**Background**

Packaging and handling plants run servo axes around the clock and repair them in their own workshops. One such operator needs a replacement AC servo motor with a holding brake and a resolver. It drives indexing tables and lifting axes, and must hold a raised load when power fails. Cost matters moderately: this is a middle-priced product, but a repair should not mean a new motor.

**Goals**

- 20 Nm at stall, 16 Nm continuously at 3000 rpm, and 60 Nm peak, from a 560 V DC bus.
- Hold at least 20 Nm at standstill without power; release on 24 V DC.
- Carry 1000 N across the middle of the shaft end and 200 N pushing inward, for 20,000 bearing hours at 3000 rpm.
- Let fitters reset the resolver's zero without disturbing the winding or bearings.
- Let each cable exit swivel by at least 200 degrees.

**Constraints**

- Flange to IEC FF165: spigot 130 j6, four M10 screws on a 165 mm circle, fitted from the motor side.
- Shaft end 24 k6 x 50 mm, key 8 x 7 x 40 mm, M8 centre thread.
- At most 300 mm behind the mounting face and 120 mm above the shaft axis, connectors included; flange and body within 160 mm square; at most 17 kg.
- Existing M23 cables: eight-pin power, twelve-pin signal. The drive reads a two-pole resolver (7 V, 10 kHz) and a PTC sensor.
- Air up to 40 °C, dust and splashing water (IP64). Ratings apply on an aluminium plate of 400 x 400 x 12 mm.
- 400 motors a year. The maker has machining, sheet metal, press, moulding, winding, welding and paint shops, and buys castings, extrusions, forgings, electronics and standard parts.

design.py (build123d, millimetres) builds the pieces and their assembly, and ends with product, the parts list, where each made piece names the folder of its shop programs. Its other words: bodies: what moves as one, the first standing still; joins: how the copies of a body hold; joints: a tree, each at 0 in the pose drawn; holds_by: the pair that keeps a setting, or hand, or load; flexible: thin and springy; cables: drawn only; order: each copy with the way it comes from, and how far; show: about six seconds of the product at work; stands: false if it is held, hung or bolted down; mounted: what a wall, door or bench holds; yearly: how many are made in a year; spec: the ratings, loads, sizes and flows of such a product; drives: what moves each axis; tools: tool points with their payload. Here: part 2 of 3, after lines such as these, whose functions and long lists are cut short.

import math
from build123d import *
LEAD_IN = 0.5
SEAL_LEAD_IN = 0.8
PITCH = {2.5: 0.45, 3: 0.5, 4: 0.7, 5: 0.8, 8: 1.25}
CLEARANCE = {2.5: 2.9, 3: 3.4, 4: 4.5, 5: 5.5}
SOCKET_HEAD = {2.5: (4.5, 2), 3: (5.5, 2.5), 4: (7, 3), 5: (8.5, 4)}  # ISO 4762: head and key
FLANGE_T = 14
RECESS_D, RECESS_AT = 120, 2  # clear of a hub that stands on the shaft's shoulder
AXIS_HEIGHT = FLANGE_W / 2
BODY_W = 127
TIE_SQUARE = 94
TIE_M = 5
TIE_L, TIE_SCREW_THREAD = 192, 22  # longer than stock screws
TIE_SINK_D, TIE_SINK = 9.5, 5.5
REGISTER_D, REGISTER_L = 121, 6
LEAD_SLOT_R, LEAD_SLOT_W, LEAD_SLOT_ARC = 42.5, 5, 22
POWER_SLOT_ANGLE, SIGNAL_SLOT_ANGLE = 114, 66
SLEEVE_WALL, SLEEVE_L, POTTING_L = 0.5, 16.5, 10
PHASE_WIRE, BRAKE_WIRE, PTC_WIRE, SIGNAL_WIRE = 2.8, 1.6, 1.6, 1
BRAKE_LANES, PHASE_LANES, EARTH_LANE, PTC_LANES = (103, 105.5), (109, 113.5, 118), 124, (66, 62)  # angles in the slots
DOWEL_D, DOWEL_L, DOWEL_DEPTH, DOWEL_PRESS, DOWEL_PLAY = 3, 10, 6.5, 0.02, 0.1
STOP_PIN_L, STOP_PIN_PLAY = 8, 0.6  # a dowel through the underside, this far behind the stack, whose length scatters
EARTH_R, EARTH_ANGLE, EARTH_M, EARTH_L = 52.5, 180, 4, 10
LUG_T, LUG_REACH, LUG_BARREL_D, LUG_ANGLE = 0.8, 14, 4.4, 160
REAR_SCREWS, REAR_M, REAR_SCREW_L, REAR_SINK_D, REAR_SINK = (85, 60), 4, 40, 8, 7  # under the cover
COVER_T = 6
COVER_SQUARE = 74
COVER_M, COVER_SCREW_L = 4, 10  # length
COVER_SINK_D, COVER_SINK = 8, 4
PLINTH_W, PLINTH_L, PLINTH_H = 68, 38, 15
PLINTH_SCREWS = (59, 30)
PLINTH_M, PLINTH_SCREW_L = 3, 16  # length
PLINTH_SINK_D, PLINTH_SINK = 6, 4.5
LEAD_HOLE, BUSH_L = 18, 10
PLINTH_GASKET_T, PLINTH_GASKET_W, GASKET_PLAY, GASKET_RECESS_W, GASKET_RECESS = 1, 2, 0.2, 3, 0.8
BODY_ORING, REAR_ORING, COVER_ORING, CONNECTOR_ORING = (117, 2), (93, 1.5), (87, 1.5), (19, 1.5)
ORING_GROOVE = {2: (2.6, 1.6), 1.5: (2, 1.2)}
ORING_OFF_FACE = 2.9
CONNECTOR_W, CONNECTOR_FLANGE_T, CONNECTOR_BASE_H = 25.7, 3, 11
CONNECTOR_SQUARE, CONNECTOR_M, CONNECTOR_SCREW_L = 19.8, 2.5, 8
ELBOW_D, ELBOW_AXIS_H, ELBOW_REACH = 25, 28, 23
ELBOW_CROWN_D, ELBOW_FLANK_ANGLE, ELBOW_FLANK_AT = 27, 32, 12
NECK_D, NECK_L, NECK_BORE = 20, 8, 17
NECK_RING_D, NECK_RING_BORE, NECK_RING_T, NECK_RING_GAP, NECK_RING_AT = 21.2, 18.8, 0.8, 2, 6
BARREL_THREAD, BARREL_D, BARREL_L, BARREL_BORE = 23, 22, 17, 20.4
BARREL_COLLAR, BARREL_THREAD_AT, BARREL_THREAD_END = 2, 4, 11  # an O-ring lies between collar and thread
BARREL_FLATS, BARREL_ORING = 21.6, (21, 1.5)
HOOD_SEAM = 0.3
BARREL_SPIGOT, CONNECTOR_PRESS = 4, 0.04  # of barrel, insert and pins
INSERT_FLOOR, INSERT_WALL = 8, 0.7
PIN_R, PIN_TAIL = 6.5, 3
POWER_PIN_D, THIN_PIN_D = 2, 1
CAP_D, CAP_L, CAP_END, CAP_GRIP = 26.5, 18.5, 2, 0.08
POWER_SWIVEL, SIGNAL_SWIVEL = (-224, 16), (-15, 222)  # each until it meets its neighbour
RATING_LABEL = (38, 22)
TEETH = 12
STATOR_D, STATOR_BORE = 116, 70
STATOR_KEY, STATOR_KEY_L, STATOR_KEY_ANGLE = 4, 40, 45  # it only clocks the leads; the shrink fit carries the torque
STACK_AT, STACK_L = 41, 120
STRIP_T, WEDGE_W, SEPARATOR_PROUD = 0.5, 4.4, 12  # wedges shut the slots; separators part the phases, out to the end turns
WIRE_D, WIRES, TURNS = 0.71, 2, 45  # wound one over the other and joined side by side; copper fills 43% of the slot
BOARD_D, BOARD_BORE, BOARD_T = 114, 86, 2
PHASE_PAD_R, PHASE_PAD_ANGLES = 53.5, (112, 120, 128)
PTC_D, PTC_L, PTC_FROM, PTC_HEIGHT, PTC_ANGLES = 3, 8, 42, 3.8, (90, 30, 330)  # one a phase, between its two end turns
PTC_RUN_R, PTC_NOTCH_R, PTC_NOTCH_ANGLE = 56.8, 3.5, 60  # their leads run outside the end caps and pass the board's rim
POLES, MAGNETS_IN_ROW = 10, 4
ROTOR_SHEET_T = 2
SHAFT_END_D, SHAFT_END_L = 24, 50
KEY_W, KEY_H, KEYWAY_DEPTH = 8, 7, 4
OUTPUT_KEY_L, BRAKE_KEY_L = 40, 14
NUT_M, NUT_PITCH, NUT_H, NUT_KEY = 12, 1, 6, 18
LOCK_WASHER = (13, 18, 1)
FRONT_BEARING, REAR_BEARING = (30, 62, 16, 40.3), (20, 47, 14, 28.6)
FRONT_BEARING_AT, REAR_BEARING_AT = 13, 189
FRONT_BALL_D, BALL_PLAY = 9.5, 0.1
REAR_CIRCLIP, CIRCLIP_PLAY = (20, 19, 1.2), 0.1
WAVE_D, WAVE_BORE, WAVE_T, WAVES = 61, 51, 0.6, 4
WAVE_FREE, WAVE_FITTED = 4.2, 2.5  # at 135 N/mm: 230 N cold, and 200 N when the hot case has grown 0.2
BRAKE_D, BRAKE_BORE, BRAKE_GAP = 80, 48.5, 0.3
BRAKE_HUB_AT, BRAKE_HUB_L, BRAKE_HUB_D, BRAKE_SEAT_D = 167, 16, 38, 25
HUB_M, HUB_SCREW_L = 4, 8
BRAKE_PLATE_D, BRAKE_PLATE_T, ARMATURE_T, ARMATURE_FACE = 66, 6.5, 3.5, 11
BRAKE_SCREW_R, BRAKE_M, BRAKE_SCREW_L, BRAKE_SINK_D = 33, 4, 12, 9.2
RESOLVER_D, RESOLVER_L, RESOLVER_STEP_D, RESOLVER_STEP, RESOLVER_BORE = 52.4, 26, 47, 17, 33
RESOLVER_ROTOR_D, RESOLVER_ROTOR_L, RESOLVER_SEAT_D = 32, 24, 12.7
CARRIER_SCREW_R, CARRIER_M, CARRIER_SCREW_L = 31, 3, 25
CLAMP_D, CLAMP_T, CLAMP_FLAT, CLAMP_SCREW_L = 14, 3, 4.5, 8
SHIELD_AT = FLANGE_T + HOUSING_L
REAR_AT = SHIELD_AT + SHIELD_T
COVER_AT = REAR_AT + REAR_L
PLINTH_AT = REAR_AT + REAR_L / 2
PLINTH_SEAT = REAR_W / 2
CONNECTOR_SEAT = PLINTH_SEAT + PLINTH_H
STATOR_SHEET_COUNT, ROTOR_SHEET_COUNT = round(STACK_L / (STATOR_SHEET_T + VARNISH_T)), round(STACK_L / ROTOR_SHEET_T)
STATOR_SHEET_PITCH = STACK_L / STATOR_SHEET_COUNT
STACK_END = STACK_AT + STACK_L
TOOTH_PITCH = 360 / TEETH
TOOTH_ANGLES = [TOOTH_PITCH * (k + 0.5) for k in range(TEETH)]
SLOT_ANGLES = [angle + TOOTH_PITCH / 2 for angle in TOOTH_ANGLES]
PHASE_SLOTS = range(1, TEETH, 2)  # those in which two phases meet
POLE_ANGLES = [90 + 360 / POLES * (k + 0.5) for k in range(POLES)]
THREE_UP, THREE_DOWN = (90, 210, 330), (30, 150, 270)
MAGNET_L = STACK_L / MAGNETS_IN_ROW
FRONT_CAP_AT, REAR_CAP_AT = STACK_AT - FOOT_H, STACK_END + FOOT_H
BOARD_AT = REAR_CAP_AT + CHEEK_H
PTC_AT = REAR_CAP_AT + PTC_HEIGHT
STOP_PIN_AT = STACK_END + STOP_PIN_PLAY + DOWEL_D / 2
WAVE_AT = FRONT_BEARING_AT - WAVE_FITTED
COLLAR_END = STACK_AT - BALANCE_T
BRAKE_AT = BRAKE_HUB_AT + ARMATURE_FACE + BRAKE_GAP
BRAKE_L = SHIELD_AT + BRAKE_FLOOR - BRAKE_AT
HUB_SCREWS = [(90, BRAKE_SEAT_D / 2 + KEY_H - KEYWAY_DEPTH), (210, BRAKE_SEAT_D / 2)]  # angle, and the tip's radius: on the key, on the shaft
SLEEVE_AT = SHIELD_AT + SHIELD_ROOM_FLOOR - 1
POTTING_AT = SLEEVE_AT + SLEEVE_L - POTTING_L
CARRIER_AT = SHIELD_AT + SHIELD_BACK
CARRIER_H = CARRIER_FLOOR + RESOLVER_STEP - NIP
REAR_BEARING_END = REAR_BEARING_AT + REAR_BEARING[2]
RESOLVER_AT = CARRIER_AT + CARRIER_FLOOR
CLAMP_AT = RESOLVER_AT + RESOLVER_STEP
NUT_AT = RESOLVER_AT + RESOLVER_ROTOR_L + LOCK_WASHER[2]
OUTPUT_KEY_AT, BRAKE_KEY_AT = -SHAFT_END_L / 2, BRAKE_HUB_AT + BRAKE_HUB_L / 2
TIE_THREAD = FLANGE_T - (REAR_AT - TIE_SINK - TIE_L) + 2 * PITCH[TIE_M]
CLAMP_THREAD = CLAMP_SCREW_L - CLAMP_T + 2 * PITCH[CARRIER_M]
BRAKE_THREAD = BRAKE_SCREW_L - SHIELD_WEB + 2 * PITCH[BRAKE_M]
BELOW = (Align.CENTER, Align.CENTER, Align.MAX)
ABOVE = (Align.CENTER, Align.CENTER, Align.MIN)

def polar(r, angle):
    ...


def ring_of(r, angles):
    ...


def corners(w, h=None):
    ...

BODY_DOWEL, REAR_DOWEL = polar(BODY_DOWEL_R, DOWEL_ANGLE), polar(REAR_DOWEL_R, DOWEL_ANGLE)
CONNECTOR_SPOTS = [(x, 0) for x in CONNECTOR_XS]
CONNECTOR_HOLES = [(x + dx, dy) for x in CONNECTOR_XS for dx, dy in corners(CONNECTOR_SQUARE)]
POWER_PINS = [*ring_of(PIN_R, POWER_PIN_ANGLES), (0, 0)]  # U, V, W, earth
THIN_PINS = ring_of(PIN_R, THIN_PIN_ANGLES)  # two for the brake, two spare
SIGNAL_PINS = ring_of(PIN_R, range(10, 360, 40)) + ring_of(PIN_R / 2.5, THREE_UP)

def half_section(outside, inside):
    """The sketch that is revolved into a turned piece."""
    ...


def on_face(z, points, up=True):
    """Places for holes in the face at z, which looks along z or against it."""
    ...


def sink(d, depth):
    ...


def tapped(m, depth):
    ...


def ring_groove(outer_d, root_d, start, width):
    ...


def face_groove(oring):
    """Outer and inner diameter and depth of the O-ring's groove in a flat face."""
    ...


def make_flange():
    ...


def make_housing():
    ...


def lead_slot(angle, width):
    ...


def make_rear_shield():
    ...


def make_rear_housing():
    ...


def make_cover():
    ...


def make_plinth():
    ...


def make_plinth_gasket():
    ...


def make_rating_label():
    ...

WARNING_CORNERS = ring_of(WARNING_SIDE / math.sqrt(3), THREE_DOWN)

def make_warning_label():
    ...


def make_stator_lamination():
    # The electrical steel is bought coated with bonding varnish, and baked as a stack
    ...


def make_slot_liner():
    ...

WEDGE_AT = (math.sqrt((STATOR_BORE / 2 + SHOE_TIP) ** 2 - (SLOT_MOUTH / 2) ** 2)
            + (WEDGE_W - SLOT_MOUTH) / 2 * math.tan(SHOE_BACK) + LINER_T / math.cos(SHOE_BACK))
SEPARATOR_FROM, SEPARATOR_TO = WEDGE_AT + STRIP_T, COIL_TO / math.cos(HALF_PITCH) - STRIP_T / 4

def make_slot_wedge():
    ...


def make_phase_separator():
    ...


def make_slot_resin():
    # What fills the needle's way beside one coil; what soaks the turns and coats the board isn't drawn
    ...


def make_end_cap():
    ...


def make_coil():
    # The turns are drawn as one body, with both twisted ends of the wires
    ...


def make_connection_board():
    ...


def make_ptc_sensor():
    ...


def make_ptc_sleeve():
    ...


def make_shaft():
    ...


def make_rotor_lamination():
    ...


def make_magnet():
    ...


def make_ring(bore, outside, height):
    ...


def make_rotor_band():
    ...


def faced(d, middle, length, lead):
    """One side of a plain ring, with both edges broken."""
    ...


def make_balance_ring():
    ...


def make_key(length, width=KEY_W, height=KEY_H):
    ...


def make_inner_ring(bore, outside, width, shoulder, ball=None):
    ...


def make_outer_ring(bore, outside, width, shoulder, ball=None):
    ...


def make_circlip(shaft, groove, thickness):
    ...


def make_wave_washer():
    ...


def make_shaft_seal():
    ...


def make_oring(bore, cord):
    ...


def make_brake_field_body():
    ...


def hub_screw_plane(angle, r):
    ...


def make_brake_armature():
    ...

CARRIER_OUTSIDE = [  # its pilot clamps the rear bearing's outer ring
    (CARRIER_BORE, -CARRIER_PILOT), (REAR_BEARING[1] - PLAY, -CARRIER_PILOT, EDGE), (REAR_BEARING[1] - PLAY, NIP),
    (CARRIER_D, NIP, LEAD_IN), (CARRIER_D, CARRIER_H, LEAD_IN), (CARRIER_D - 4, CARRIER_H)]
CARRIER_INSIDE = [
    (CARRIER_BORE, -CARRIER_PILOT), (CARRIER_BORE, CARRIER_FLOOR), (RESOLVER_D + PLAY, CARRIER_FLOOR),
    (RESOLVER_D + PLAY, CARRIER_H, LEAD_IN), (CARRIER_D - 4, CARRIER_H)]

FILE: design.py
def make_resolver_carrier():
    with BuildPart() as carrier:
        revolve(half_section(CARRIER_OUTSIDE, CARRIER_INSIDE), Axis.Z)
        with on_face(CARRIER_H, ring_of(CARRIER_SCREW_R, THREE_UP)):
            sink(CLEARANCE[CARRIER_M], CARRIER_H)
        with on_face(CARRIER_H, ring_of(CARRIER_SCREW_R, THREE_DOWN)):
            tapped(CARRIER_M, CLAMP_THREAD)
    return carrier.part


def make_resolver_stator():
    outside = [(RESOLVER_BORE, 0), (RESOLVER_D, 0, LEAD_IN), (RESOLVER_D, RESOLVER_STEP), (RESOLVER_STEP_D, RESOLVER_STEP),
               (RESOLVER_STEP_D, RESOLVER_L, 1.5), (RESOLVER_BORE, RESOLVER_L)]
    with BuildPart() as stator:
        revolve(half_section(outside, [outside[0], outside[-1]]), Axis.Z)
    return stator.part


def make_resolver_rotor():
    sleeve_d = REAR_BEARING[0]
    with BuildPart() as rotor:
        revolve(half_section([(sleeve_d, 0), (sleeve_d, RESOLVER_ROTOR_L)],
                             faced(RESOLVER_SEAT_D, sleeve_d, RESOLVER_ROTOR_L, LEAD_IN)), Axis.Z)
        for start, length in ((1, 8), (11, 11)):  # rotary transformer and wound core
            with Locations((0, 0, start)):
                add(make_ring(sleeve_d, RESOLVER_ROTOR_D, length))
    return rotor.part


def make_resolver_clamp():
    with BuildPart() as clamp:
        with BuildSketch():
            Circle(CLAMP_D / 2)
            with Locations((CLAMP_FLAT, 0)):  # half a turn brings the flat inward and frees the resolver
                Rectangle(CLAMP_D, CLAMP_D, align=(Align.MIN, Align.CENTER), mode=Mode.SUBTRACT)
            Circle(CLEARANCE[CARRIER_M] / 2, mode=Mode.SUBTRACT)
        extrude(amount=CLAMP_T)
    return clamp.part


# ---------------------------------------------------------------- connectors and leads

MOUTH = Plane((0, -ELBOW_REACH, ELBOW_AXIS_H), x_dir=(1, 0, 0), z_dir=(0, -1, 0))  # where the barrel begins


def connector_flange():
    with BuildSketch() as flange:
        RectangleRounded(CONNECTOR_W, CONNECTOR_W, (CONNECTOR_W - CONNECTOR_SQUARE) / 2)
        Circle(NECK_BORE / 2, mode=Mode.SUBTRACT)
        with Locations(*corners(CONNECTOR_SQUARE)):
            Circle(CLEARANCE[CONNECTOR_M] / 2, mode=Mode.SUBTRACT)
    return flange.sketch


def make_connector_base():
    with BuildPart() as base:
        extrude(connector_flange(), CONNECTOR_FLANGE_T)
        with BuildSketch(Plane.XY.offset(CONNECTOR_FLANGE_T)):
            RectangleRounded(ELBOW_D, ELBOW_D, 6)
            with Locations(*corners(CONNECTOR_SQUARE + 3)):  # room for the screws' heads
                RectangleRounded(8, 8, 2.5, mode=Mode.SUBTRACT)
            Circle(NECK_D / 2, mode=Mode.SUBTRACT)
        extrude(amount=CONNECTOR_BASE_H - CONNECTOR_FLANGE_T)
        ring_groove(NECK_RING_D + NECK_D - NECK_RING_BORE, NECK_BORE, NECK_RING_AT, NECK_RING_T)
    return base.part


def make_neck_ring():
    # It springs into the neck's groove and holds the elbow down
    with BuildPart() as ring:
        add(make_ring(NECK_RING_BORE, NECK_RING_D, NECK_RING_T))
        Box(NECK_RING_GAP, NECK_RING_D, NECK_RING_T, align=(Align.CENTER, Align.MIN, Align.MIN), mode=Mode.SUBTRACT)
    return ring.part


def make_connector_elbow():
    with BuildPart() as elbow:
        with BuildSketch(MOUTH):
            Circle(ELBOW_CROWN_D / 2)
            for angle in (ELBOW_FLANK_ANGLE, 180 - ELBOW_FLANK_ANGLE):
                with PolarLocations(ELBOW_FLANK_AT, 1, angle):
                    Rectangle(ELBOW_D, ELBOW_D, align=(Align.MIN, Align.CENTER), mode=Mode.SUBTRACT)
        extrude(amount=-ELBOW_REACH - ELBOW_D)
        with BuildSketch():
            Circle(ELBOW_D / 2)
            Rectangle(ELBOW_D, ELBOW_REACH, align=(Align.CENTER, Align.MAX))
        extrude(amount=2 * ELBOW_AXIS_H, mode=Mode.INTERSECT)
        with Locations((0, 0, CONNECTOR_BASE_H)):
            Cylinder(ELBOW_D / 2, ELBOW_AXIS_H - CONNECTOR_BASE_H, align=ABOVE)
            Cylinder(NECK_D / 2, NECK_L, align=BELOW)
        chamfer(elbow.edges().group_by(Axis.Z)[0], SEAL_LEAD_IN)
        ring_groove(NECK_RING_D, NECK_RING_BORE - CIRCLIP_PLAY, NECK_RING_AT, NECK_RING_T + CIRCLIP_PLAY)
        with Locations((0, 0, ELBOW_AXIS_H)):
            sink(NECK_BORE, ELBOW_AXIS_H)
        with Locations(MOUTH):
            sink(NECK_BORE + 1, ELBOW_REACH + 5)
            sink(BARREL_D - CONNECTOR_PRESS, BARREL_SPIGOT)
        with Locations((0, ELBOW_D / 2 - 3.5, ELBOW_AXIS_H + ELBOW_CROWN_D / 2)):  # the hood's own screw
            Torus(2.3, 0.5, mode=Mode.SUBTRACT)
            sink(2, 1.5)
        with BuildSketch(Plane.XY.offset(ELBOW_AXIS_H)):  # the hood's seam
            Rectangle(2 * ELBOW_D, 4 * ELBOW_REACH)
            Circle(ELBOW_D / 2 - HOOD_SEAM, mode=Mode.SUBTRACT)
            Rectangle(ELBOW_D - 2 * HOOD_SEAM, 2 * ELBOW_REACH, align=(Align.CENTER, Align.MAX), mode=Mode.SUBTRACT)
        extrude(amount=HOOD_SEAM, mode=Mode.SUBTRACT)
    return elbow.part


def make_connector_barrel():
    outside = [(BARREL_D, -BARREL_SPIGOT), (BARREL_D, 0), (ELBOW_D, 0), (ELBOW_D, BARREL_COLLAR),
               (BARREL_ORING[0], BARREL_COLLAR), (BARREL_ORING[0], BARREL_THREAD_AT), (BARREL_D, BARREL_THREAD_AT)]
    for z in range(BARREL_THREAD_AT, BARREL_THREAD_END):  # M23 x 1
        outside += [(BARREL_THREAD, z + 0.5), (BARREL_D, z + 1)]
    outside += [(BARREL_D, BARREL_L)]
    with BuildPart() as barrel:
        revolve(half_section(outside, [(BARREL_BORE, -BARREL_SPIGOT), (BARREL_BORE, BARREL_L)]), Axis.Z)
        with Locations((0, 0, BARREL_THREAD_AT + 1)):
            with PolarLocations(BARREL_FLATS / 2, 3, 30):  # for the quick-locking plug
                Box(BARREL_D, BARREL_D, BARREL_L, align=(Align.MIN, Align.CENTER, Align.MIN), mode=Mode.SUBTRACT)
    return barrel.part


def make_insert(pins):
    with BuildPart() as insert:
        Cylinder((BARREL_BORE + CONNECTOR_PRESS) / 2, BARREL_L - LEAD_IN, align=ABOVE)
        with Locations((0, 0, BARREL_L)):
            sink(BARREL_BORE - 2 * INSERT_WALL, BARREL_L - INSERT_FLOOR)
        with Locations((0, INSERT_WALL - BARREL_BORE / 2, INSERT_FLOOR)):  # the plug's key
            Cylinder(INSERT_WALL, BARREL_L - INSERT_FLOOR - 1, align=ABOVE)
        for d, places in pins.items():
            with on_face(INSERT_FLOOR, places):
                sink(d - CONNECTOR_PRESS, INSERT_FLOOR)
    return insert.part


def make_pin(d):
    with BuildPart() as pin:
        with Locations((0, 0, -PIN_TAIL)):
            Cylinder(d / 2, PIN_TAIL + BARREL_L - 1.5, align=ABOVE)
        fillet(pin.edges().group_by(Axis.Z)[-1], 0.4 * d)
    return pin.part


def make_dust_cap():
    mouth_at = BARREL_L + CAP_END - CAP_L  # along the barrel
    with BuildPart() as cap:
        Cylinder(CAP_D / 2, CAP_L, align=BELOW)
        fillet(cap.edges().group_by(Axis.Z)[-1], 1)
        with on_face(-CAP_L, [(0, 0)], up=False):
            sink(ELBOW_D, BARREL_COLLAR - mouth_at)
            sink(BARREL_ORING[0] + 2 * ORING_GROOVE[BARREL_ORING[1]][1], BARREL_THREAD_AT + 1 - mouth_at)  # it seals on the O-ring
            sink(BARREL_THREAD, BARREL_THREAD_END + 1 - mouth_at)
            sink(BARREL_D - CAP_GRIP, CAP_L - CAP_END)
        ring_groove(12, 2, -0.6, 0.6)
        ring_groove(21, 20, -0.3, 0.3)
        for start in THREE_UP:  # grip notches
            with PolarLocations(CAP_D / 2, 4, start - 15, 40):
                Box(1.2, 1, 6, mode=Mode.SUBTRACT)
    return cap.part


def make_lead_sleeve():
    with BuildPart() as sleeve:
        extrude(lead_slot(0, LEAD_SLOT_W), SLEEVE_L, dir=(0, 0, 1))
        extrude(lead_slot(0, LEAD_SLOT_W - 2 * SLEEVE_WALL), SLEEVE_L, dir=(0, 0, 1), mode=Mode.SUBTRACT)
    return sleeve.part


def make_lead_potting(slot_angle, wires):
    # It grips the leads once they are drawn taut, so that none sags onto the brake or hangs on its solder
    with BuildPart() as potting:
        with BuildSketch():
            add(lead_slot(slot_angle, LEAD_SLOT_W - 2 * SLEEVE_WALL))
            for d, lanes in wires.items():
                with Locations(*ring_of(LEAD_SLOT_R, lanes)):
                    Circle(d / 2, mode=Mode.SUBTRACT)
        extrude(amount=POTTING_L, dir=(0, 0, 1))
    return potting.part


def make_lead_bush():
    return make_ring(LEAD_HOLE - 2 * SLEEVE_WALL, LEAD_HOLE, BUSH_L)


def make_earth_lug():
    with BuildPart() as lug:
        with BuildSketch():
            Circle(EARTH_M)
            Rectangle(LUG_BARREL_D - 1, LUG_REACH / 2 + 1, align=(Align.CENTER, Align.MIN))
            Circle(EARTH_M / 2 + 0.15, mode=Mode.SUBTRACT)
        extrude(amount=LUG_T)
        with BuildSketch(Plane((0, LUG_REACH, LUG_BARREL_D / 2), z_dir=(0, -1, 0))):
            Circle(LUG_BARREL_D / 2)
        extrude(amount=LUG_REACH / 2)
    return lug.part


def make_toothed_washer():
    with BuildPart() as washer:
        add(make_ring(EARTH_M + 0.3, 2 * EARTH_M, LUG_T))
        with PolarLocations(EARTH_M, 8):
            Box(1.6, 1, 2 * LUG_T, mode=Mode.SUBTRACT)
    return washer.part


# ---------------------------------------------------------------- fasteners

def make_cap_screw(m, length):
    head, key = SOCKET_HEAD[m]
    outside = [(0, -length), (m, -length, 0.12 * m), (m, 0), (head, 0), (head, m, m / 10), (0, m)]
    with BuildPart() as screw:
        revolve(half_section(outside, [outside[0], outside[-1]]), Axis.Z)
        with BuildSketch(Plane.XY.offset(m)):
            RegularPolygon(key / 2, 6, major_radius=False)
        extrude(amount=-0.55 * m, mode=Mode.SUBTRACT)
    return screw.part


def make_tie_screw():
    return make_cap_screw(TIE_M, TIE_L)


def make_countersunk_screw(m, length):
    outside = [(0, -length), (m, -length, m / 10), (m, -0.62 * m), (2.24 * m, 0), (0, 0)]
    with BuildPart() as screw:
        revolve(half_section(outside, [outside[0], outside[-1]]), Axis.Z)
        with BuildSketch():
            RegularPolygon(2.5 / 2, 6, major_radius=False)
        extrude(amount=-0.44 * m, mode=Mode.SUBTRACT)
    return screw.part


def make_nut():
    with BuildPart() as nut:
        with BuildSketch():
            RegularPolygon(NUT_KEY / 2, 6, major_radius=False)
        extrude(amount=NUT_H)
        revolve(half_section(faced(NUT_KEY + 3, NUT_M, NUT_H, 1.5), [(NUT_M, 0), (NUT_M, NUT_H)]), Axis.Z, mode=Mode.INTERSECT)
    return nut.part


def make_set_screw(m, length):
    outside = [(0, -length), (m, -length, 0.12 * m), (m, 0), (0, 0)]
    with BuildPart() as screw:
        revolve(half_section(outside, [outside[0], outside[-1]]), Axis.Z)
        with BuildSketch():
            RegularPolygon(m / 4, 6, major_radius=False)
        extrude(amount=-0.75 * m, mode=Mode.SUBTRACT)
    return screw.part


def make_dowel(length=DOWEL_L):
    with BuildPart() as dowel:
        Cylinder(DOWEL_D / 2, length, align=ABOVE)
        chamfer(dowel.edges().filter_by(GeomType.CIRCLE), 0.3)
    return dowel.part


# ---------------------------------------------------------------- places

def at(station, spot=(0, 0), angle=0, forward=False):
    """A place on or beside the axis, turned about it; forward turns the piece to face the shaft's end."""
    return (Location((0, 0, AXIS_HEIGHT), (90, 0, 0)) * Location((*spot, station), (0, 0, angle))
            * Location((0, 0, 0), (180 * forward, 0, 0)))


def radial(station, r, angle):
    """A place whose z points away from the axis."""
    return at(station, polar(r, angle), angle) * Location((0, 0, 0), (0, 90, 0))


def on_top(height, spot=(0, 0)):
    """An upright place over the plinth's middle, this high above the axis."""
    return Location((spot[0], spot[1] - PLINTH_AT, AXIS_HEIGHT + height))


POWER, SIGNAL = (on_top(CONNECTOR_SEAT, spot) for spot in CONNECTOR_SPOTS)
POWER_MOUTH, SIGNAL_MOUTH = POWER * MOUTH.location, SIGNAL * MOUTH.location

if __name__ == "__main__":
    stator_lamination, rotor_lamination, magnet = make_stator_lamination(), make_rotor_lamination(), make_magnet()
    liner, end_cap, coil = make_slot_liner(), make_end_cap(), make_coil()
    wedge, separator, resin = make_slot_wedge(), make_phase_separator(), make_slot_resin()
    ptc_sensor, ptc_sleeve, plinth_gasket = make_ptc_sensor(), make_ptc_sleeve(), make_plinth_gasket()
    balance_ring, clamp, sleeve, dowel = make_balance_ring(), make_resolver_clamp(), make_lead_sleeve(), make_dowel()
    gasket, base, elbow, barrel = make_oring(*CONNECTOR_ORING), make_connector_base(), make_connector_elbow(), make_connector_barrel()
    power_pin, thin_pin, bush, neck_ring = make_pin(POWER_PIN_D), make_pin(THIN_PIN_D), make_lead_bush(), make_neck_ring()
    tie_screw, rear_screw, cover_screw = make_tie_screw(), make_cap_screw(REAR_M, REAR_SCREW_L), make_cap_screw(COVER_M, COVER_SCREW_L)
    hub_screw, brake_screw = make_set_screw(HUB_M, HUB_SCREW_L), make_countersunk_screw(BRAKE_M, BRAKE_SCREW_L)
    carrier_screw, clamp_screw = make_cap_screw(CARRIER_M, CARRIER_SCREW_L), make_cap_screw(CARRIER_M, CLAMP_SCREW_L)
    plinth_screw, connector_screw = make_cap_screw(PLINTH_M, PLINTH_SCREW_L), make_cap_screw(CONNECTOR_M, CONNECTOR_SCREW_L)
    body_oring, barrel_oring = make_oring(*BODY_ORING), make_oring(*BARREL_ORING)
    stator_key, on_edge = make_key(STATOR_KEY_L, STATOR_KEY, STATOR_KEY), Location(((SEPARATOR_FROM + SEPARATOR_TO) / 2, STRIP_T / 2, 0), (90, 0, 0))
    middle, earth, lug_at = STACK_AT + STACK_L / 2, polar(EARTH_R, EARTH_ANGLE), SHIELD_AT - REGISTER_L
    assembly = Compound(children=[
        at(0) * make_flange(),  # Flange-1
        at(FLANGE_T) * make_housing(),  # Housing-1
        at(SHIELD_AT) * make_rear_shield(),  # Rear shield-1
        at(REAR_AT) * make_rear_housing(),  # Rear housing-1
        at(COVER_AT) * make_cover(),  # Cover-1
        on_top(PLINTH_SEAT) * make_plinth(),  # Plinth-1
        *[on_top(PLINTH_SEAT + (GASKET_RECESS - PLINTH_GASKET_T) / 2, spot) * plinth_gasket for spot in CONNECTOR_SPOTS],  # Plinth gasket
        *[at(REAR_AT - TIE_SINK, spot) * tie_screw for spot in corners(TIE_SQUARE)],  # Tie screw
        *[at(COVER_AT - REAR_SINK, spot) * rear_screw for spot in corners(*REAR_SCREWS)],  # Rear housing screw
        *[at(COVER_AT + COVER_T - COVER_SINK, spot) * cover_screw for spot in corners(COVER_SQUARE)],  # Cover screw
        *[on_top(PLINTH_SEAT + PLINTH_H - PLINTH_SINK, spot) * plinth_screw for spot in corners(*PLINTH_SCREWS)],  # Plinth screw
        *[at(s - DOWEL_L / 2, spot) * dowel for s, spot in ((FLANGE_T, BODY_DOWEL), (SHIELD_AT, BODY_DOWEL), (REAR_AT, REAR_DOWEL))],  # Dowel
        *[at(s) * body_oring for s in (FLANGE_T + ORING_OFF_FACE, SHIELD_AT - ORING_OFF_FACE)],  # Body O-ring
        at(REAR_AT - face_groove(REAR_ORING)[2] / 2) * make_oring(*REAR_ORING),  # Rear O-ring-1
        at(COVER_AT + face_groove(COVER_ORING)[2] / 2) * make_oring(*COVER_ORING),  # Cover O-ring-1
        Location((BODY_W / 2, 1 + RATING_LABEL[0] / 2 - SHIELD_AT, AXIS_HEIGHT), (0, 90, 90)) * make_rating_label(),  # Rating label-1
        Location((0, -FLANGE_T - LEAD_IN - WARNING_CORNERS[0][1], AXIS_HEIGHT + BODY_W / 2)) * make_warning_label(),  # Warning label-1

        *[at(STACK_AT + k * STATOR_SHEET_PITCH, angle=TOOTH_ANGLES[0]) * stator_lamination for k in range(STATOR_SHEET_COUNT)],  # Stator lamination
        *[at(middle, angle=a) * liner for a in TOOTH_ANGLES],  # Slot liner
        *[at(s, angle=a, forward=s == FRONT_CAP_AT) * end_cap for s in (FRONT_CAP_AT, REAR_CAP_AT) for a in TOOTH_ANGLES],  # End cap
        *[at(middle, angle=a) * coil for a in TOOTH_ANGLES],  # Coil
        *[radial(middle, WEDGE_AT, a) * Location((0, 0, 0), (0, 0, 90)) * wedge for a in SLOT_ANGLES],  # Slot wedge
        *[at(middle, angle=SLOT_ANGLES[k]) * on_edge * separator for k in PHASE_SLOTS],  # Phase separator
        *[at(middle, angle=a, forward=side) * resin for a in SLOT_ANGLES for side in (True, False)],  # Slot resin
        *[radial(PTC_AT, PTC_FROM, a) * ptc_sensor for a in PTC_ANGLES],  # PTC sensor
        *[radial(PTC_AT, PTC_FROM, a) * ptc_sleeve for a in PTC_ANGLES],  # PTC sleeve
        at(BOARD_AT) * make_connection_board(),  # Connection board-1
        at(middle, polar((STATOR_D - STATOR_KEY) / 2, STATOR_KEY_ANGLE), STATOR_KEY_ANGLE - 90) * stator_key,  # Stator key-1
        radial(STOP_PIN_AT, BODY_W / 2 - STOP_PIN_L, 270) * make_dowel(STOP_PIN_L),  # Stator stop pin-1

        at(0) * make_shaft(),  # Shaft-1
        *[at(STACK_AT + k * ROTOR_SHEET_T) * rotor_lamination for k in range(ROTOR_SHEET_COUNT)],  # Rotor lamination
        *[at(STACK_AT + k * MAGNET_L, angle=a) * magnet for k in range(MAGNETS_IN_ROW) for a in POLE_ANGLES],  # Magnet
        at(STACK_AT) * make_rotor_band(),  # Rotor band-1
        *[at(s) * balance_ring for s in (COLLAR_END, STACK_END)],  # Balance ring
        at(OUTPUT_KEY_AT, (0, SHAFT_END_D / 2 - KEYWAY_DEPTH)) * make_key(OUTPUT_KEY_L),  # Output key-1
        at(BRAKE_KEY_AT, (0, BRAKE_SEAT_D / 2 - KEYWAY_DEPTH)) * make_key(BRAKE_KEY_L),  # Brake key-1

        at(FRONT_BEARING_AT) * make_inner_ring(*FRONT_BEARING, FRONT_BALL_D),  # Front bearing inner ring-1
        at(FRONT_BEARING_AT) * make_outer_ring(*FRONT_BEARING, FRONT_BALL_D),  # Front bearing outer ring-1
        at(WAVE_AT) * make_wave_washer(),  # Wave washer-1
        at(RECESS_AT) * make_shaft_seal(),  # Shaft seal-1
        at(REAR_BEARING_AT) * make_inner_ring(*REAR_BEARING),  # Rear bearing inner ring-1
        at(REAR_BEARING_AT) * make_outer_ring(*REAR_BEARING),  # Rear bearing outer ring-1
        at(REAR_BEARING_END) * make_circlip(*REAR_CIRCLIP),  # Bearing circlip-1

        at(BRAKE_AT) * make_brake_field_body(),  # Brake field body-1
        at(BRAKE_HUB_AT) * make_brake_armature(),  # Brake armature-1
        *[at(BRAKE_HUB_AT) * hub_screw_plane(a, r + HUB_SCREW_L).location * hub_screw for a, r in HUB_SCREWS],  # Hub screw

        *[at(CARRIER_AT - (BRAKE_SINK_D - 2.24 * BRAKE_M) / 2, spot) * brake_screw for spot in ring_of(BRAKE_SCREW_R, THREE_DOWN)],  # Brake screw

        at(CARRIER_AT) * make_resolver_carrier(),  # Resolver carrier-1
        *[at(CARRIER_AT + CARRIER_H, spot) * carrier_screw for spot in ring_of(CARRIER_SCREW_R, THREE_UP)],  # Carrier screw
        at(RESOLVER_AT) * make_resolver_stator(),  # Resolver stator-1
        at(RESOLVER_AT) * make_resolver_rotor(),  # Resolver rotor-1
        at(NUT_AT - LOCK_WASHER[2]) * make_ring(*LOCK_WASHER),  # Lock washer-1
        at(NUT_AT) * make_nut(),  # Resolver nut-1
        *[at(CLAMP_AT, polar(CARRIER_SCREW_R, a), a) * clamp for a in THREE_DOWN],  # Resolver clamp
        *[at(CLAMP_AT + CLAMP_T, spot) * clamp_screw for spot in ring_of(CARRIER_SCREW_R, THREE_DOWN)],  # Clamp screw

        *[at(SLEEVE_AT, angle=a) * sleeve for a in (POWER_SLOT_ANGLE, SIGNAL_SLOT_ANGLE)],  # Lead sleeve
        at(POTTING_AT) * make_lead_potting(POWER_SLOT_ANGLE, {PHASE_WIRE: (*PHASE_LANES, EARTH_LANE), BRAKE_WIRE: BRAKE_LANES}),  # Power lead potting-1
        at(POTTING_AT) * make_lead_potting(SIGNAL_SLOT_ANGLE, {PTC_WIRE: PTC_LANES}),  # Signal lead potting-1
        *[on_top(CONNECTOR_SEAT - BUSH_L, spot) * bush for spot in CONNECTOR_SPOTS],  # Lead bush
        at(lug_at, earth, forward=True) * make_toothed_washer(),  # Toothed washer-1
        at(lug_at - LUG_T, earth, LUG_ANGLE, forward=True) * make_earth_lug(),  # Earth lug-1
        at(lug_at - 2 * LUG_T, earth, forward=True) * make_cap_screw(EARTH_M, EARTH_L),  # Earth screw-1

        *[on_top(CONNECTOR_SEAT - face_groove(CONNECTOR_ORING)[2] / 2, spot) * gasket for spot in CONNECTOR_SPOTS],  # Connector gasket
        *[on_top(CONNECTOR_SEAT + CONNECTOR_FLANGE_T, spot) * connector_screw for spot in CONNECTOR_HOLES],  # Connector screw
        POWER * base,  # Power connector base-1
        POWER * Location((0, 0, NECK_RING_AT)) * neck_ring,  # Power connector ring-1
        POWER * elbow,  # Power connector elbow-1
        POWER_MOUTH * barrel,  # Power connector barrel-1
        POWER_MOUTH * make_insert({POWER_PIN_D: POWER_PINS, THIN_PIN_D: THIN_PINS}),  # Power connector insert-1
        *[POWER_MOUTH * Location(spot) * power_pin for spot in POWER_PINS],  # Power pin
        *[POWER_MOUTH * Location(spot) * thin_pin for spot in THIN_PINS],  # Brake pin
        SIGNAL * base,  # Signal connector base-1
        SIGNAL * Location((0, 0, NECK_RING_AT)) * neck_ring,  # Signal connector ring-1
        SIGNAL * elbow,  # Signal connector elbow-1
        SIGNAL_MOUTH * barrel,  # Signal connector barrel-1
        SIGNAL_MOUTH * make_insert({THIN_PIN_D: SIGNAL_PINS}),  # Signal connector insert-1
        *[SIGNAL_MOUTH * Location(spot) * thin_pin for spot in SIGNAL_PINS],  # Signal pin
        *[mouth * Location((0, 0, (BARREL_COLLAR + BARREL_THREAD_AT) / 2)) * barrel_oring for mouth in (POWER_MOUTH, SIGNAL_MOUTH)],  # Barrel O-ring
        SIGNAL_MOUTH * Location((0, 0, BARREL_L + CAP_END)) * make_dust_cap(),  # Dust cap-1
    ])


# ---------------------------------------------------------------- leads
# The drive in its cabinet feeds all, through the two receptacles:
#   U, V, W     inverter on a 560 V DC bus; 14 A at stall, 45 A peak; three thick pins, 2.5 mm2, to the board,
#               which joins the coils in pairs, two pairs side by side to a phase, and the phases in star
#   earth       the middle pin, 2.5 mm2, to the lug on the rear shield; the receptacle joins it to its own shell too
#   brake       the drive's brake output, 24 V DC, 0.8 A; two thin pins, 0.5 mm2; without current it holds
#   resolver    7 V at 10 kHz, 50 mA from the drive's feedback input; excitation, sine and cosine, 0.14 mm2
#   PTC         three beads in series on the drive's temperature input, 2.5 V, 2 mA; two signal pins, 0.14 mm2;
#               beads and PTFE leads have a second sleeve for 4 kV, which parts them safely from the winding
# The drive's fuses and current limit guard the winding. The machine's stop button acts on the drive,
# which slows the shaft, drops the brake and takes the torque off.
# Each lead ends in a crimped pin that clips into the receptacle's keyed insert, and comes out with its release tool.
# Those of stator and brake are threaded through the shield's sleeves before it is closed, drawn taut, and potted there.
BEND_R, BUNDLE = 3 * PHASE_WIRE, 0.55  # in the neck the leads lie as their pins do, this much closer
REARWARD, UPWARD = (0, -1, 0), (0, 0, 1)


def inside(r, angle, station, out=0.0, around=0.0, rear=1.0):
    """A point of a lead inside the case, and its way there."""
    way = Vector(out, around).rotate(Axis.Z, angle)
    return ["stator", at(station, polar(r, angle)).position, Vector(way.X, -rear, way.Y).normalized()]


def through_slot(angle):
    return [inside(LEAD_SLOT_R, angle, SLEEVE_AT), inside(LEAD_SLOT_R, angle, SLEEVE_AT + SLEEVE_L)]


def up_to_pin(connector, body, pin):
    x, y, height = BUNDLE * pin[0], BUNDLE * pin[1], ELBOW_AXIS_H + pin[1]
    return [["stator", (connector * Location((x, y, -BUSH_L))).position, UPWARD],
            [body, (connector * Location((x, y, height - BEND_R))).position, UPWARD],
            [body, (connector * Location((x, y - BEND_R, height))).position, REARWARD],
            [body, (connector * MOUTH.location * Location((*pin, -PIN_TAIL))).position, REARWARD]]


def past_phases(angle):
    """Up the power receptacle's neck, in a sixth of a turn round the thick leads."""
    return [["stator", (POWER * Location((*polar(PIN_R, angle + turn), z))).position, UPWARD]
            for turn, z in ((0, -BUSH_L), (60, CONNECTOR_FLANGE_T))]


def round_stator(angles, lane, onward):
    """Along the housing's wall, behind the end caps' cheeks; lanes lie one lead apart."""
    return [inside(PTC_RUN_R, angle, PTC_AT + lane * PTC_WIRE, around=onward, rear=0) for angle in angles]


def from_ptc(angle, lane, onward):
    """From a bead, out between two cheeks, and round."""
    return [*[inside(r, angle, PTC_AT + lane * PTC_WIRE, out=1, rear=0) for r in (PTC_FROM + PTC_L, PTC_RUN_R - 3 * PTC_WIRE)],
            *round_stator([angle + 5 * onward, angle + 20 * onward], lane, onward)]


def past_board(onward):
    """From the run round the stator, through the board's notch."""
    angle = PTC_NOTCH_ANGLE - onward
    return [inside(PTC_RUN_R - 0.5, angle, BOARD_AT + BOARD_T), inside(PTC_RUN_R - 1, angle, BOARD_AT + BOARD_T + 4, out=-0.2)]


def backward(points):
    return [[body, point, -Vector(way)] for body, point, way in reversed(points)]


def lead(d, colour, points):
    return {"d": d, "finish": f"{colour} plastic", "through": points}


def leads():
    board_back, (first, second, third) = BOARD_AT + BOARD_T, PTC_ANGLES
    lug = at(SHIELD_AT - REGISTER_L - LUG_T, polar(EARTH_R, EARTH_ANGLE), LUG_ANGLE, forward=True)
    lug_mouth = (lug * Location((0, LUG_REACH, LUG_BARREL_D / 2))).position
    lug_way = (lug * Location((0, LUG_REACH + 1, LUG_BARREL_D / 2))).position - lug_mouth
    return [
        *[lead(PHASE_WIRE, colour, [inside(PHASE_PAD_R, pad, board_back, out=-0.2), *through_slot(slot), *up_to_pin(POWER, "power elbow", pin)])
          for colour, pad, slot, pin in zip(("brown", "black", "grey"), PHASE_PAD_ANGLES, PHASE_LANES, POWER_PINS)],
        lead(PHASE_WIRE, "green", [["stator", lug_mouth, lug_way], inside(44, 150, SHIELD_AT - 9, out=-0.2, around=-1, rear=0),
                                   inside(LEAD_SLOT_R, 137, SHIELD_AT - 8.5, around=-1, rear=0.1),
                                   *through_slot(EARTH_LANE), *up_to_pin(POWER, "power elbow", POWER_PINS[3])]),
        *[lead(BRAKE_WIRE, colour, [inside(BRAKE_D / 2, slot, BRAKE_AT + 8, out=0.8), *through_slot(slot),
                                    *past_phases(angle), *up_to_pin(POWER, "power elbow", pin)[1:]])
          for colour, slot, angle, pin in zip(("red", "blue"), BRAKE_LANES, (45, 65), THIN_PINS)],
        *[lead(SIGNAL_WIRE, colour, [inside(RESOLVER_STEP_D / 2, 50 + 4 * k, RESOLVER_AT + RESOLVER_STEP + 4, out=1, rear=0),
                                     *up_to_pin(SIGNAL, "signal elbow", SIGNAL_PINS[k])])
          for k, colour in enumerate(("white", "brown", "red", "black", "yellow", "blue"))],
        lead(PTC_WIRE, "orange", [*from_ptc(first, 0.5, -1), *past_board(-1), *through_slot(PTC_LANES[0]),
                                  *up_to_pin(SIGNAL, "signal elbow", SIGNAL_PINS[6])]),
        lead(PTC_WIRE, "orange", from_ptc(first, -0.5, -1) + backward(from_ptc(second, -0.5, 1))),
        lead(PTC_WIRE, "orange", from_ptc(second, 0.5, -1) + backward(from_ptc(third, -0.5, 1))),
        lead(PTC_WIRE, "orange", [*from_ptc(third, 0.5, 1), *round_stator((10, 30, 52), 1.5, 1), *past_board(1), *through_slot(PTC_LANES[1]),
                                  *up_to_pin(SIGNAL, "signal elbow", SIGNAL_PINS[7])])]


# ---------------------------------------------------------------- the product

def copies(name, last, first=1):
    return [f"{name}-{k}" for k in range(first, last + 1)]


def put(names, way=None, travel=0, **more):
    return {"put": [names] if isinstance(names, str) else names, **({"from": way, "travel": travel} if way else {}), **more}


def outward(angle):
    x, z = polar(1, angle)
    return x, 0, z


def made(folder, material, finish):
    return {"folder": folder, "material": material, "finish": finish}


def bought(name, material, finish, grams, **more):
    return {"bought": name, "material": material, "finish": finish, "grams": grams, **more}


def cap_screw(m, length):
    return {"bought": f"ISO4762 M{m}x{length}", "finish": "blackened steel"}


def oring(size):
    return {"bought": f"ORING {size[0]}x{size[1]}", "material": "rubber FKM", "finish": "black rubber"}


def receptacle(kind, name):
    return {f"{kind} connector base": bought(name, "zinc", PAINT, 20), f"{kind} connector elbow": bought(name, "zinc", PAINT, 70),
            f"{kind} connector ring": bought(name, "spring steel", "steel", 0.4, flexible=True),
            f"{kind} connector barrel": bought(name, "brass C360", "nickel", 11),
            f"{kind} connector insert": bought(name, "PA6-GF30 V0", "#d2400f plastic", 3)}


PAINT = "#2a2b2c paint"
POWER_UNIT = "M23 angled rotatable power receptacle, 8 pins, 630 V 30 A, earth contact joined to its shell"
SIGNAL_UNIT = "M23 angled rotatable signal receptacle, 12 pins, 160 V 7 A"
FRONT_BEARING_UNIT = "ball bearing 6206-2Z C3, 30x62x16, C 20.3 kN, long-life polyurea grease to 160 C"
REAR_BEARING_UNIT = "ball bearing 6204-2Z C3, 20x47x14, C 13.5 kN, long-life polyurea grease to 160 C"
SEALANT = "neutral-curing silicone sealant, 200 C"
FRONT, REAR, UP = (0, 1, 0), REARWARD, UPWARD
STATOR_SHEETS, ROTOR_SHEETS = copies("Stator lamination", STATOR_SHEET_COUNT), copies("Rotor lamination", ROTOR_SHEET_COUNT)
KEYED_SHEETS = [sheet for k, sheet in enumerate(STATOR_SHEETS) if abs((k + 0.5) * STATOR_SHEET_PITCH - STACK_L / 2) < STATOR_KEY_L / 2 - STATOR_KEY]
MAGNETS = copies("Magnet", POLES * MAGNETS_IN_ROW)
POWER_ELBOW = ["Power connector elbow-1", "Power connector barrel-1", "Power connector insert-1", *copies("Power pin", 4), *copies("Brake pin", 4)]
SIGNAL_ELBOW = ["Signal connector elbow-1", "Signal connector barrel-1", "Signal connector insert-1", *copies("Signal pin", 12)]

product = {
    "name": "AC servo motor, 127 mm frame, 20 Nm, with brake and resolver",
    "yearly": 400,
    "pieces": {
        "Flange": {**made("flange", "aluminium 6061-T6", PAINT),
                   "threads": [{"male": False, "d": TIE_M, "pitch": PITCH[TIE_M], "from": (*spot, FLANGE_T), "to": (*spot, FLANGE_T - TIE_THREAD)}
                               for spot in corners(TIE_SQUARE)]},
        "Housing": made("housing", "aluminium 6063-T6", PAINT),
        "Rear shield": made("rear_shield", "aluminium 6061-T6", PAINT),
        "Rear housing": made("rear_housing", "aluminium 6063-T6", PAINT),
        "Cover": made("cover", "aluminium 6061-T6", PAINT),
        "Plinth": made("plinth", "aluminium 6061-T6", PAINT),
        "Plinth gasket": made("plinth_gasket", "silicone", "black rubber"),
        "Rating label": made("rating_label", "PET", "white plastic"),
        "Warning label": made("warning_label", "PET", "#f2c200 plastic"),
        "Stator lamination": made("stator_lamination", "electrical steel M270-35A", "steel"),
        "Slot liner": {**made("slot_liner", "PET", "#efe6cf plastic"), "flexible": True},  # a film
        "Slot wedge": {**made("slot_wedge", "PET", "#efe6cf plastic"), "flexible": True},  # a film
        "Phase separator": {**made("phase_separator", "PET", "#efe6cf plastic"), "flexible": True},  # a film
        "End cap": made("end_cap", "PPS-GF40", "#e4dcc4 plastic"),
        "Connection board": made("connection_board", "FR4", "green plastic"),
        "Shaft": made("shaft", "steel C45", "steel"),
        "Rotor lamination": made("rotor_lamination", "steel DC01", "steel"),
        "Balance ring": made("balance_ring", "aluminium 6061-T6", "aluminium"),
        "Resolver carrier": made("resolver_carrier", "aluminium 6061-T6", "aluminium"),
        "Resolver clamp": made("resolver_clamp", "stainless steel 304", "stainless steel"),
        "Tie screw": {**made("tie_screw", "bolt steel 23MnB4", "blackened steel"),
                      "threads": [{"male": True, "d": TIE_M, "pitch": PITCH[TIE_M], "from": (0, 0, TIE_SCREW_THREAD - TIE_L), "to": (0, 0, -TIE_L)}]},
        "Coil": bought(f"enamelled copper wire {WIRE_D} mm, class H, {WIRES} x {TURNS} turns wound on the tooth", "copper", "copper", 98),
        "Slot resin": bought("epoxy impregnating resin, class H, drawn in under vacuum and baked", "resin", "#b9782a plastic", 2.4),
        "PTC sensor": bought("PTC thermistor 150 C, DIN 44082, with double-insulated PTFE leads", "silicone", "blue plastic", 0.3),
        "PTC sleeve": bought("glass and silicone sleeving 3 x 0.5, 4 kV, sealed at one end", "silicone", "#a8432b rubber", 0.1),
        "Magnet": bought("NdFeB N42UH arc magnet R34 x R30.5 x 30, 32 degrees", "sintered steel", "nickel", 14.2),
        "Rotor band": bought("glass banding tape 0.3 mm with resin", "fabric", "#c9b777 plastic", 14),
        "Output key": bought(f"parallel key DIN 6885 A 8x7x{OUTPUT_KEY_L}", "steel C45", "steel", 17),
        "Brake key": bought(f"parallel key DIN 6885 A 8x7x{BRAKE_KEY_L}", "steel C45", "steel", 5),
        "Stator key": bought(f"parallel key DIN 6885 A {STATOR_KEY}x{STATOR_KEY}x{STATOR_KEY_L}", "steel C45", "steel", 5),
        "Front bearing inner ring": bought(FRONT_BEARING_UNIT, "bearing steel 100Cr6", "steel", 65),
        "Front bearing outer ring": bought(FRONT_BEARING_UNIT, "bearing steel 100Cr6", "steel", 135),
        "Rear bearing inner ring": bought(REAR_BEARING_UNIT, "bearing steel 100Cr6", "steel", 35),
        "Rear bearing outer ring": bought(REAR_BEARING_UNIT, "bearing steel 100Cr6", "steel", 75),
        "Bearing circlip": bought("circlip DIN 471 20x1.2", "spring steel", "blackened steel", 1.3, flexible=True),
        "Wave washer": bought(f"wave spring washer {WAVE_D}x{WAVE_BORE}x{WAVE_T}, {WAVES} waves, free height {WAVE_FREE}, 230 N at {WAVE_FITTED}",
                              "spring steel", "blackened steel", 4.2, flexible=True),
        "Shaft seal": bought("radial shaft seal DIN 3760 A 28x47x7", "rubber FKM", "brown rubber", 10),
        "Body O-ring": oring(BODY_ORING),
        "Rear O-ring": oring(REAR_ORING),
        "Cover O-ring": oring(COVER_ORING),
        "Barrel O-ring": oring(BARREL_ORING),
        "Brake field body": bought(
            "field body of a permanent-magnet holding brake, 23 Nm at 100 C, 24 V 19 W", "mild steel S235", "zinc steel", 490,
            threads=[{"male": False, "d": BRAKE_M, "pitch": PITCH[BRAKE_M], "from": (*spot, BRAKE_L), "to": (*spot, BRAKE_L - BRAKE_THREAD)}
                     for spot in ring_of(BRAKE_SCREW_R, THREE_DOWN)]),
        "Brake armature": bought(
            "armature disc with flat spring and keyed hub, 23 Nm", "mild steel S235", "blackened steel", 290,
            threads=[{"male": False, "d": HUB_M, "pitch": PITCH[HUB_M], "from": hub_screw_plane(angle, BRAKE_PLATE_D / 2).origin,
                      "to": hub_screw_plane(angle, r).origin} for angle, r in HUB_SCREWS]),
        "Resolver stator": bought("stator of a frameless two-pole resolver, size 21, 7 V 10 kHz", "steel DC01", "steel", 200),
        "Resolver rotor": bought("rotor of a frameless two-pole resolver, size 21", "steel DC01", "steel", 90),
        "Lock washer": bought("serrated safety washer 13x18x1", "spring steel", "blackened steel", 1),  # drawn flat
        "Resolver nut": {"bought": f"ISO4035 M{NUT_M}x{NUT_PITCH}"},
        "Lead sleeve": bought("glass and silicone sleeving 14 x 0.5, flattened", "silicone", "#a8432b rubber", 0.6),
        "Power lead potting": bought(SEALANT, "silicone", "grey rubber", 0.5),
        "Signal lead potting": bought(SEALANT, "silicone", "grey rubber", 0.8),
        "Lead bush": bought("glass and silicone sleeving 17 x 0.5, cut to length", "silicone", "#a8432b rubber", 0.4),
        "Earth lug": bought("ring cable lug DIN 46234 4-2.5", "copper", "tin", 1.2),
        "Toothed washer": bought("toothed lock washer DIN 6797 A4.3", "spring steel", "zinc steel", 0.2),
        "Dowel": {"bought": f"ISO2338 {DOWEL_D}x{DOWEL_L}"},
        "Stator stop pin": {"bought": f"ISO2338 {DOWEL_D}x{STOP_PIN_L}"},
        "Rear housing screw": cap_screw(REAR_M, REAR_SCREW_L),
        "Cover screw": cap_screw(COVER_M, COVER_SCREW_L),
        "Plinth screw": cap_screw(PLINTH_M, PLINTH_SCREW_L),
        "Hub screw": {"bought": f"ISO4026 M{HUB_M}x{HUB_SCREW_L}", "finish": "blackened steel"},
        "Carrier screw": cap_screw(CARRIER_M, CARRIER_SCREW_L),
        "Clamp screw": cap_screw(CARRIER_M, CLAMP_SCREW_L),
        "Earth screw": cap_screw(EARTH_M, EARTH_L),
        "Connector screw": cap_screw(CONNECTOR_M, CONNECTOR_SCREW_L),
        "Brake screw": {"bought": f"ISO10642 M{BRAKE_M}x{BRAKE_SCREW_L}"},
        "Connector gasket": oring(CONNECTOR_ORING),
        **receptacle("Power", POWER_UNIT),
        **receptacle("Signal", SIGNAL_UNIT),
        "Power pin": bought(POWER_UNIT, "brass C360", "gold", 0.5),
        "Brake pin": bought(POWER_UNIT, "brass C360", "gold", 0.1),
        "Signal pin": bought(SIGNAL_UNIT, "brass C360", "gold", 0.1),
        "Dust cap": bought("dust cap for M23 receptacles", "LDPE", "#2e2f30 plastic", 3),
    },
    "bodies": {
        "stator": ["Housing-1"],
        "rotor": ["Shaft-1", *ROTOR_SHEETS, *MAGNETS, "Rotor band-1", *copies("Balance ring", 2), "Output key-1", "Brake key-1",
                  "Front bearing inner ring-1", "Rear bearing inner ring-1", "Bearing circlip-1",
                  "Brake armature-1", *copies("Hub screw", 2), "Resolver rotor-1", "Lock washer-1", "Resolver nut-1"],
        "power elbow": [*POWER_ELBOW, "Barrel O-ring-1"],
        "signal elbow": [*SIGNAL_ELBOW, "Barrel O-ring-2", "Dust cap-1"],
    },
    "joins": [
        # Every screw is set with thread-locking compound.
        # The varnish bonds the sheets of each stack, and the impregnating resin the winding
        *[[a, b, "glue"] for stack in (STATOR_SHEETS, ROTOR_SHEETS) for a, b in zip(stack, stack[1:])],
        *[[sheet, "Housing-1", "press"] for sheet in STATOR_SHEETS],  # shrunk on
        *[["Stator key-1", sheet, "press"] for sheet in KEYED_SHEETS],
        *[[f"Coil-{k % TEETH + 1}", f"End cap-{k + 1}", "tie"] for k in range(2 * TEETH)],
        *[[f"Coil-{k}", f"Slot liner-{k}", "glue"] for k in range(1, TEETH + 1)],
        *[[f"Slot resin-{k + 1}", f"Coil-{(k + 1) // 2 % TEETH + 1}", "glue"] for k in range(2 * TEETH)],
        *[[f"Slot wedge-{k + 1}", f"Slot resin-{2 * k + 1}", "glue"] for k in range(TEETH)],
        *[[f"Phase separator-{n}", f"Slot resin-{2 * k + 1}", "glue"] for n, k in enumerate(PHASE_SLOTS, 1)],
        *[[f"PTC sensor-{k}", f"PTC sleeve-{k}", "glue"] for k in range(1, 4)],
        *[[f"PTC sleeve-{k}", f"Coil-{round(angle / TOOTH_PITCH)}", "glue"] for k, angle in enumerate(PTC_ANGLES, 1)],
        *[[coil, "Connection board-1", "solder"] for coil in copies("Coil", TEETH)],
        *[[magnet, ROTOR_SHEETS[k // POLES * ROTOR_SHEET_COUNT // MAGNETS_IN_ROW], "glue"] for k, magnet in enumerate(MAGNETS)],
        *[[magnet, "Rotor band-1", "glue"] for magnet in MAGNETS],
        # Retaining compound fills the core's play, so that it can't knock when the torque reverses
        *[[sheet, "Shaft-1", "glue"] for sheet in ROTOR_SHEETS],
        ["Balance ring-1", ROTOR_SHEETS[0], "glue"], ["Balance ring-2", ROTOR_SHEETS[-1], "glue"],  # their press fades when hot
        *[[name, "Shaft-1", "press"] for name in (*copies("Balance ring", 2), "Front bearing inner ring-1", "Rear bearing inner ring-1",
                                                  "Output key-1", "Brake key-1")],
        ["Shaft seal-1", "Flange-1", "press"], ["Dowel-1", "Flange-1", "press"], ["Stator stop pin-1", "Housing-1", "press"],
        ["Dowel-2", "Rear shield-1", "press"], ["Dowel-3", "Rear shield-1", "press"],
        ["Lead sleeve-1", "Rear shield-1", "glue"], ["Lead sleeve-2", "Rear shield-1", "glue"],
        ["Power lead potting-1", "Lead sleeve-1", "glue"], ["Signal lead potting-1", "Lead sleeve-2", "glue"],
        ["Lead bush-1", "Plinth-1", "glue"], ["Lead bush-2", "Plinth-1", "glue"],
        ["Rating label-1", "Housing-1", "glue"], ["Warning label-1", "Housing-1", "glue"],
        *[pair for elbow, barrel, insert, *pins in (POWER_ELBOW, SIGNAL_ELBOW)
          for pair in ([barrel, elbow, "press"], [insert, barrel, "press"], *[[pin, insert, "press"] for pin in pins])],
        ["Dust cap-1", "Signal connector barrel-1", "press"],
    ],
    "joints": [
        {"name": "shaft", "type": "hinge", "on": "stator", "moves": "rotor", "at": at(FRONT_BEARING_AT).position, "axis": FRONT},
        {"name": "power swivel", "type": "hinge", "on": "stator", "moves": "power elbow", "at": POWER.position, "axis": UP,
         "range": POWER_SWIVEL, "holds_by": ["Power connector base-1", "Power connector elbow-1"]},
        {"name": "signal swivel", "type": "hinge", "on": "stator", "moves": "signal elbow", "at": SIGNAL.position, "axis": UP,
         "range": SIGNAL_SWIVEL, "holds_by": ["Signal connector base-1", "Signal connector elbow-1"]},
    ],
    # 20 Nm at stall and 16 Nm at 3000 rpm, bolted to an aluminium plate of 400 x 400 x 12 in air of 40 C
    "drives": [{"joint": "shaft", "by": ["Coil-1", "Magnet-1"], "rated": 16, "peak": 60, "speed": 18000, "brake": True}],
    "tools": [{"on": "Shaft-1", "at": at(OUTPUT_KEY_AT).position, "payload_kg": 100}],
    "cables": leads(),
    "order": [
        put("Flange-1"), put("Dowel-1", REAR, 15), put("Body O-ring-1", REAR, 20), put("Wave washer-1", REAR, 25),
